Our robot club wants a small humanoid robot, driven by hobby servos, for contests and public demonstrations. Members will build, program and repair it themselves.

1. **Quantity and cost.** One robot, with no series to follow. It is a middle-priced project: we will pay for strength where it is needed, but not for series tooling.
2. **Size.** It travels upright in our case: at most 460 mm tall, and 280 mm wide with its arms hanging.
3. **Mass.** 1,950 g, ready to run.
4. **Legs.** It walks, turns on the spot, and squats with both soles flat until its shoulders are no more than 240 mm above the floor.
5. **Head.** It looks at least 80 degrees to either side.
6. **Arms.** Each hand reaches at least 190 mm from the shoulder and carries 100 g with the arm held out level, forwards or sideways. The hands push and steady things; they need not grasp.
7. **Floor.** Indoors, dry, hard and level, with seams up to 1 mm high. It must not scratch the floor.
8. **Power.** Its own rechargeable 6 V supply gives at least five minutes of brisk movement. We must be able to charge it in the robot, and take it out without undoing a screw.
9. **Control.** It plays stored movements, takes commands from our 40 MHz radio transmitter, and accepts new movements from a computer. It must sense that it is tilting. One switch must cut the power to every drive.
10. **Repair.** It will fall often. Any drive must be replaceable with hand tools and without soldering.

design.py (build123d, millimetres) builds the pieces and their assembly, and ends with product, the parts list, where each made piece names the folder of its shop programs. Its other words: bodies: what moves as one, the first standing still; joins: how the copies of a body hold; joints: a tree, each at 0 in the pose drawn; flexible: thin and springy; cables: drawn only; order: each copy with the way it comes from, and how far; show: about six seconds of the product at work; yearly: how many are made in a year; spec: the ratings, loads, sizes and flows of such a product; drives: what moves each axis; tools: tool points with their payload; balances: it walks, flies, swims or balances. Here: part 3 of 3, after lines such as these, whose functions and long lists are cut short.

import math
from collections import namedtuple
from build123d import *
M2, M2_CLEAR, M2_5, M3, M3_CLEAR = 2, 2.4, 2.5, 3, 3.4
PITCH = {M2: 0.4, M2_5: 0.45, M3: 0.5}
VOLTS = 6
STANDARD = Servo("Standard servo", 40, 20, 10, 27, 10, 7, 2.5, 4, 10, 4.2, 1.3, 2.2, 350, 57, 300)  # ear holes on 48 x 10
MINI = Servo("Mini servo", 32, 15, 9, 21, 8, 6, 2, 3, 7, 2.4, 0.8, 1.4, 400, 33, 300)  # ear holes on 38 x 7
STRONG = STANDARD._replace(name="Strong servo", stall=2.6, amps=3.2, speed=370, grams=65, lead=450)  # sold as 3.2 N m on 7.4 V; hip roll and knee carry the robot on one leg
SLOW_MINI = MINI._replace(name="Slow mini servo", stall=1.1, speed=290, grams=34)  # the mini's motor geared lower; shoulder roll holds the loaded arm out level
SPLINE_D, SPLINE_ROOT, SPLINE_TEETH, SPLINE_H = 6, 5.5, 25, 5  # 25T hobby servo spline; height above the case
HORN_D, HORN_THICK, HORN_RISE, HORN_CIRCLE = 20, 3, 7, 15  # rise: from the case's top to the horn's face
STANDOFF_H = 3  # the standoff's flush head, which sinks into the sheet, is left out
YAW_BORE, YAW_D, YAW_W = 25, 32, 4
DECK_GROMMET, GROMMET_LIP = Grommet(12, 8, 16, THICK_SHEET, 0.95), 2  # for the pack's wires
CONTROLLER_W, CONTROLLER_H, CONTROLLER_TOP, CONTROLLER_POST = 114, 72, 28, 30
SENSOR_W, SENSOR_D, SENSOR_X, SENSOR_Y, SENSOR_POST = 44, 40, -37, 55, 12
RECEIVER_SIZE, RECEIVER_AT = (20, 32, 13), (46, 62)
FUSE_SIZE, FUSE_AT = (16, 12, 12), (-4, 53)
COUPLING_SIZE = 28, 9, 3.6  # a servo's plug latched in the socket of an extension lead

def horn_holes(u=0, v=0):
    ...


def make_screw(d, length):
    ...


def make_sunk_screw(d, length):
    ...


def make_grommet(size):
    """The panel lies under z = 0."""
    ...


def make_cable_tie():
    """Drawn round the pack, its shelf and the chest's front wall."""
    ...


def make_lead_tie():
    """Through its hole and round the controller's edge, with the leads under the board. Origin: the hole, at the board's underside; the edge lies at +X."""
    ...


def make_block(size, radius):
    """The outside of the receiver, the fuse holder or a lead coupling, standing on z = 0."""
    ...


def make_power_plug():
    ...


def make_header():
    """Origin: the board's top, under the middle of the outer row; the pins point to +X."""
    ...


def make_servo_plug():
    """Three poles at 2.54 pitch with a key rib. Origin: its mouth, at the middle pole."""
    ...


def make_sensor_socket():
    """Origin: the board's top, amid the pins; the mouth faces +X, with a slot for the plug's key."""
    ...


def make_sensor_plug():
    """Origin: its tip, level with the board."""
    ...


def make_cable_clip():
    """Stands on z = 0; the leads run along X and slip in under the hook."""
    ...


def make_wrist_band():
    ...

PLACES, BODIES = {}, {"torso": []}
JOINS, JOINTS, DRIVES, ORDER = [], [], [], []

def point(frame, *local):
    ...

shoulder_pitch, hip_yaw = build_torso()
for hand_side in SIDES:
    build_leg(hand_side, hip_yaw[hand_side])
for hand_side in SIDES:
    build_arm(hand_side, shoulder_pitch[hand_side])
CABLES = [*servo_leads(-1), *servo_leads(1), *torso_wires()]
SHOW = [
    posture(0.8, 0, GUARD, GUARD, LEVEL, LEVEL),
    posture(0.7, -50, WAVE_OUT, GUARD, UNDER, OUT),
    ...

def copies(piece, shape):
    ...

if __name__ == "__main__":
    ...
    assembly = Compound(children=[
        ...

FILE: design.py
        *copies("Cable tie", make_cable_tie()),  # Cable tie
        *copies("Receiver", make_block(RECEIVER_SIZE, 2)),  # Receiver
        *copies("Fuse holder", make_block(FUSE_SIZE, 1.5)),  # Fuse holder
        *copies("Servo header", make_header()),  # Servo header
        *copies("Servo plug", make_servo_plug()),  # Servo plug
        *copies("Sensor socket", make_sensor_socket()),  # Sensor socket
        *copies("Sensor plug", make_sensor_plug()),  # Sensor plug
        *copies("Power plug", make_power_plug()),  # Power plug
        *copies("Cable clip", make_cable_clip()),  # Cable clip
        *copies("Lead tie", make_lead_tie()),  # Lead tie
        *copies("Lead coupling", make_block(COUPLING_SIZE, 1)),  # Lead coupling
        *copies("Deck grommet", make_grommet(DECK_GROMMET)),  # Deck grommet
        *copies("Wrist band", make_wrist_band()),  # Wrist band
        *copies("Screw M2x4", make_screw(M2, 4)),  # Screw M2x4
        *copies("Screw M2x5", make_screw(M2, 5)),  # Screw M2x5
        *copies("Screw M2x10", make_screw(M2, 10)),  # Screw M2x10
        *copies("Screw M2.5x6", make_screw(M2_5, 6)),  # Screw M2.5x6
        *copies("Screw M3x5", make_screw(M3, 5)),  # Screw M3x5
        *copies("Screw M3x6", make_screw(M3, 6)),  # Screw M3x6
        *copies("Sunk screw M2x20", make_sunk_screw(M2, 20)),  # Sunk screw M2x20
    ])


def made(name, material, finish, **more):
    return {name: {"folder": name.lower().replace(" ", "_"), "material": material, "finish": finish, **more}}


def tapped(d, start, end, x=0, y=0):
    return {"male": False, "d": d, "pitch": PITCH[d], "from": [x, y, start], "to": [x, y, end]}


def bought_servo(servo, shaft="brass"):
    name = (f"hobby servo {servo.length} x {servo.width} x {servo.up + servo.down}, digital, metal gears, ball bearings, 180 deg, "
            f"{servo.stall} N m and {servo.amps} A at 6 V, lead {servo.lead} mm")
    return {f"{servo.name} case": {"bought": name, "material": "pa6, glass-filled", "finish": "black plastic", "grams": servo.grams - 1},
            f"{servo.name} output": {"bought": name, "material": shaft, "finish": shaft, "grams": 1, "threads": [tapped(M3, SPLINE_H, 0)]}}


def bought_grommet(size):
    return {"bought": f"rubber grommet for a {size.hole} mm hole, {size.hole} x {size.bore}, {size.panel} mm panel", "material": "rubber", "finish": "black rubber",
            "grams": size.grams, "flexible": True}


BRACKET, BLUE, BLACK = "aluminium 5052-H32", "#1f48c8 anodised aluminium", "#1b1b1f anodised aluminium"
BEARING, YAW_BEARING = "flanged ball bearing MF83ZZ, 3 x 8 x 3", f"thin section ball bearing 6705ZZ, {YAW_BORE} x {YAW_D} x {YAW_W}"
SHEET_FINISH = {BLUE: ["Chest frame", "Back plate", "Top plate", "Shoulder yoke"], "#232c62 anodised aluminium": ["Chest guard"],
                "#34449a anodised aluminium": ["Left shin", "Right shin"],
                BLACK: ["Pelvis", "Upper arm frame", "Upper arm side", "Elbow yoke", "Forearm frame", "Forearm strap", "Hand bar", "Yaw retainer", "Yaw cap", "Hip yoke",
                        "Left cross frame", "Right cross frame", "Thigh yoke", "Left knee holder", "Right knee holder", "Foot yoke", "Sole"]}

product = {
    "name": "Servo humanoid robot",
    "yearly": 1,  # a robot club's one-off
    "pieces": {
        **{name: entry for finish, names in SHEET_FINISH.items() for piece in names for name, entry in made(piece, BRACKET, finish).items()},
        **made("Neck post", "aluminium 6061-T6", BLUE),
        **made("Head base", "aluminium 6061-T6", BLUE),
        **made("Yaw housing", "aluminium 6061-T6", BLACK),
        **made("Yaw hub", "aluminium 6061-T6", "aluminium"),
        **made("Ear bush", "aluminium 6061-T6", "aluminium"),
        **made("Dome", "PC", "#101014 glossy plastic"),
        **made("Hand pad", "rubber", "#2a2a2e rubber"),
        **made("Sole pad", "rubber", "black rubber"),
        **made("Battery pad", "foam", "black foam"),
        **made("Thrust washer", "acetal (POM)", "black plastic"),
        **made("Controller board", "FR4", "green"),
        **made("Sensor board", "FR4", "green"),
        **bought_servo(STANDARD),
        **bought_servo(STRONG, "steel"),
        **bought_servo(MINI),
        **bought_servo(SLOW_MINI),
        "Disc horn": {"bought": "servo disc horn 25T, 20 mm, aluminium, four M2", "material": "aluminium", "finish": BLACK, "grams": 2.5,
                      "threads": [tapped(M2, HORN_RISE, HORN_RISE - HORN_THICK, x, y) for x, y in horn_holes()]},
        "Shoulder horn": {"bought": "servo disc horn 25T, 20 mm, plastic, four plain holes", "material": "pa6, glass-filled", "finish": "black plastic", "grams": 1.3},
        "Bearing outer ring": {"bought": BEARING, "material": "bearing steel", "finish": "steel", "grams": 0.45},
        "Bearing inner ring": {"bought": BEARING, "material": "bearing steel", "finish": "steel", "grams": 0.15},
        "Yaw bearing outer ring": {"bought": YAW_BEARING, "material": "bearing steel", "finish": "steel", "grams": 4.5},
        "Yaw bearing inner ring": {"bought": YAW_BEARING, "material": "bearing steel", "finish": "steel", "grams": 2.6},
        "Clinch standoff": {"bought": f"STANDOFF M3x{STANDOFF_H}"},
        "Clinch nut": {"bought": "CLINCH M3"},
        "Controller standoff": {"bought": f"hexagon standoff M3 x {CONTROLLER_POST}, female-female, 5.5 across flats, aluminium", "material": "aluminium", "finish": "aluminium", "grams": 1.9,
                                "threads": [tapped(M3, 0, 8), tapped(M3, CONTROLLER_POST, CONTROLLER_POST - 8)]},
        "Sensor standoff": {"bought": f"hexagon standoff M2 x {SENSOR_POST}, female-female, 4 across flats, brass", "material": "brass", "finish": "brass", "grams": 1.2,
                            "threads": [tapped(M2, 0, SENSOR_POST / 2), tapped(M2, SENSOR_POST, SENSOR_POST / 2)]},
        "Battery pack": {"bought": "NiMH battery pack 6 V 1600 mAh, five high-rate 2/3 A cells, 30 A peak", "material": "steel cans in pvc sleeve", "finish": "#d2bb3a plastic", "grams": 120},
        "Cable tie": {"bought": "releasable cable tie 3.6 x 150, nylon, 130 N", "material": "pa66", "finish": "#d9cb78 plastic", "grams": 0.8, "flexible": True},
        "Lead tie": {"bought": "cable tie 2.5 x 100, nylon, 80 N", "material": "pa66", "finish": "black plastic", "grams": 0.15, "flexible": True},
        "Lead coupling": {"bought": "servo extension lead's latching socket, 3 poles, keyed, 3 A, with 22 AWG wire and the servo's plug", "material": "pa66", "finish": "black plastic", "grams": 1.2},
        "Receiver": {"bought": "radio control receiver 40 MHz, 6 V 10 mA, pulse train output", "material": "ABS", "finish": "#3f72e0 plastic", "grams": 14},
        "Fuse holder": {"bought": "in-line holder with low-profile mini blade fuse 30 A 32 V", "material": "pa66", "finish": "#d8d050 plastic", "grams": 4},
        "Servo header": {"bought": "pin header 3x12, 2.54 mm pitch, angled, 3 A a pin", "material": "brass pins in pbt", "finish": "black plastic", "grams": 3},
        "Servo plug": {"bought": "servo plug, 3 poles, 2.54 mm pitch, keyed, 3 A", "material": "pa66", "finish": "white plastic", "grams": 0.5},
        "Sensor socket": {"bought": "JST PH board socket, 4 poles, side entry, 2 A", "material": "pa66", "finish": "white plastic", "grams": 0.3},
        "Sensor plug": {"bought": "JST PH plug, 4 poles, keyed, 2 A", "material": "pa66", "finish": "white plastic", "grams": 0.15},
        "Power plug": {"bought": "two-pole battery plug and socket, keyed and latched, 30 A", "material": "pa66", "finish": "natural white nylon", "grams": 4},
        "Cable clip": {"bought": "self-adhesive cable clip 9 x 9", "material": "pa66", "finish": "black plastic", "grams": 0.2},
        "Deck grommet": bought_grommet(DECK_GROMMET),
        "Wrist band": {"bought": "hook-and-loop strap 20 mm", "material": "fabric", "finish": "#e0304a fabric", "grams": 1.5},
        **{f"Screw {size}": {"bought": f"ISO7045 {size}", "finish": "zinc steel"} for size in ("M2x4", "M2x5", "M2x10", "M2.5x6", "M3x5", "M3x6")},
        "Sunk screw M2x20": {"bought": "ISO10642 M2x20", "finish": "zinc steel"},
    },
    "bodies": BODIES,
    "joins": JOINS,
    "joints": JOINTS,
    "drives": DRIVES,
    "tools": [{"on": f"Hand pad-{k + 1}", "at": point(place, 0, 0, 0), "payload_kg": 0.1} for k, place in enumerate(PLACES["Hand pad"])],
    "balances": True,
    "cables": CABLES,
    "order": ORDER,
    "show": SHOW,
    "spec": {"grams": 1950, "volts": VOLTS},
}
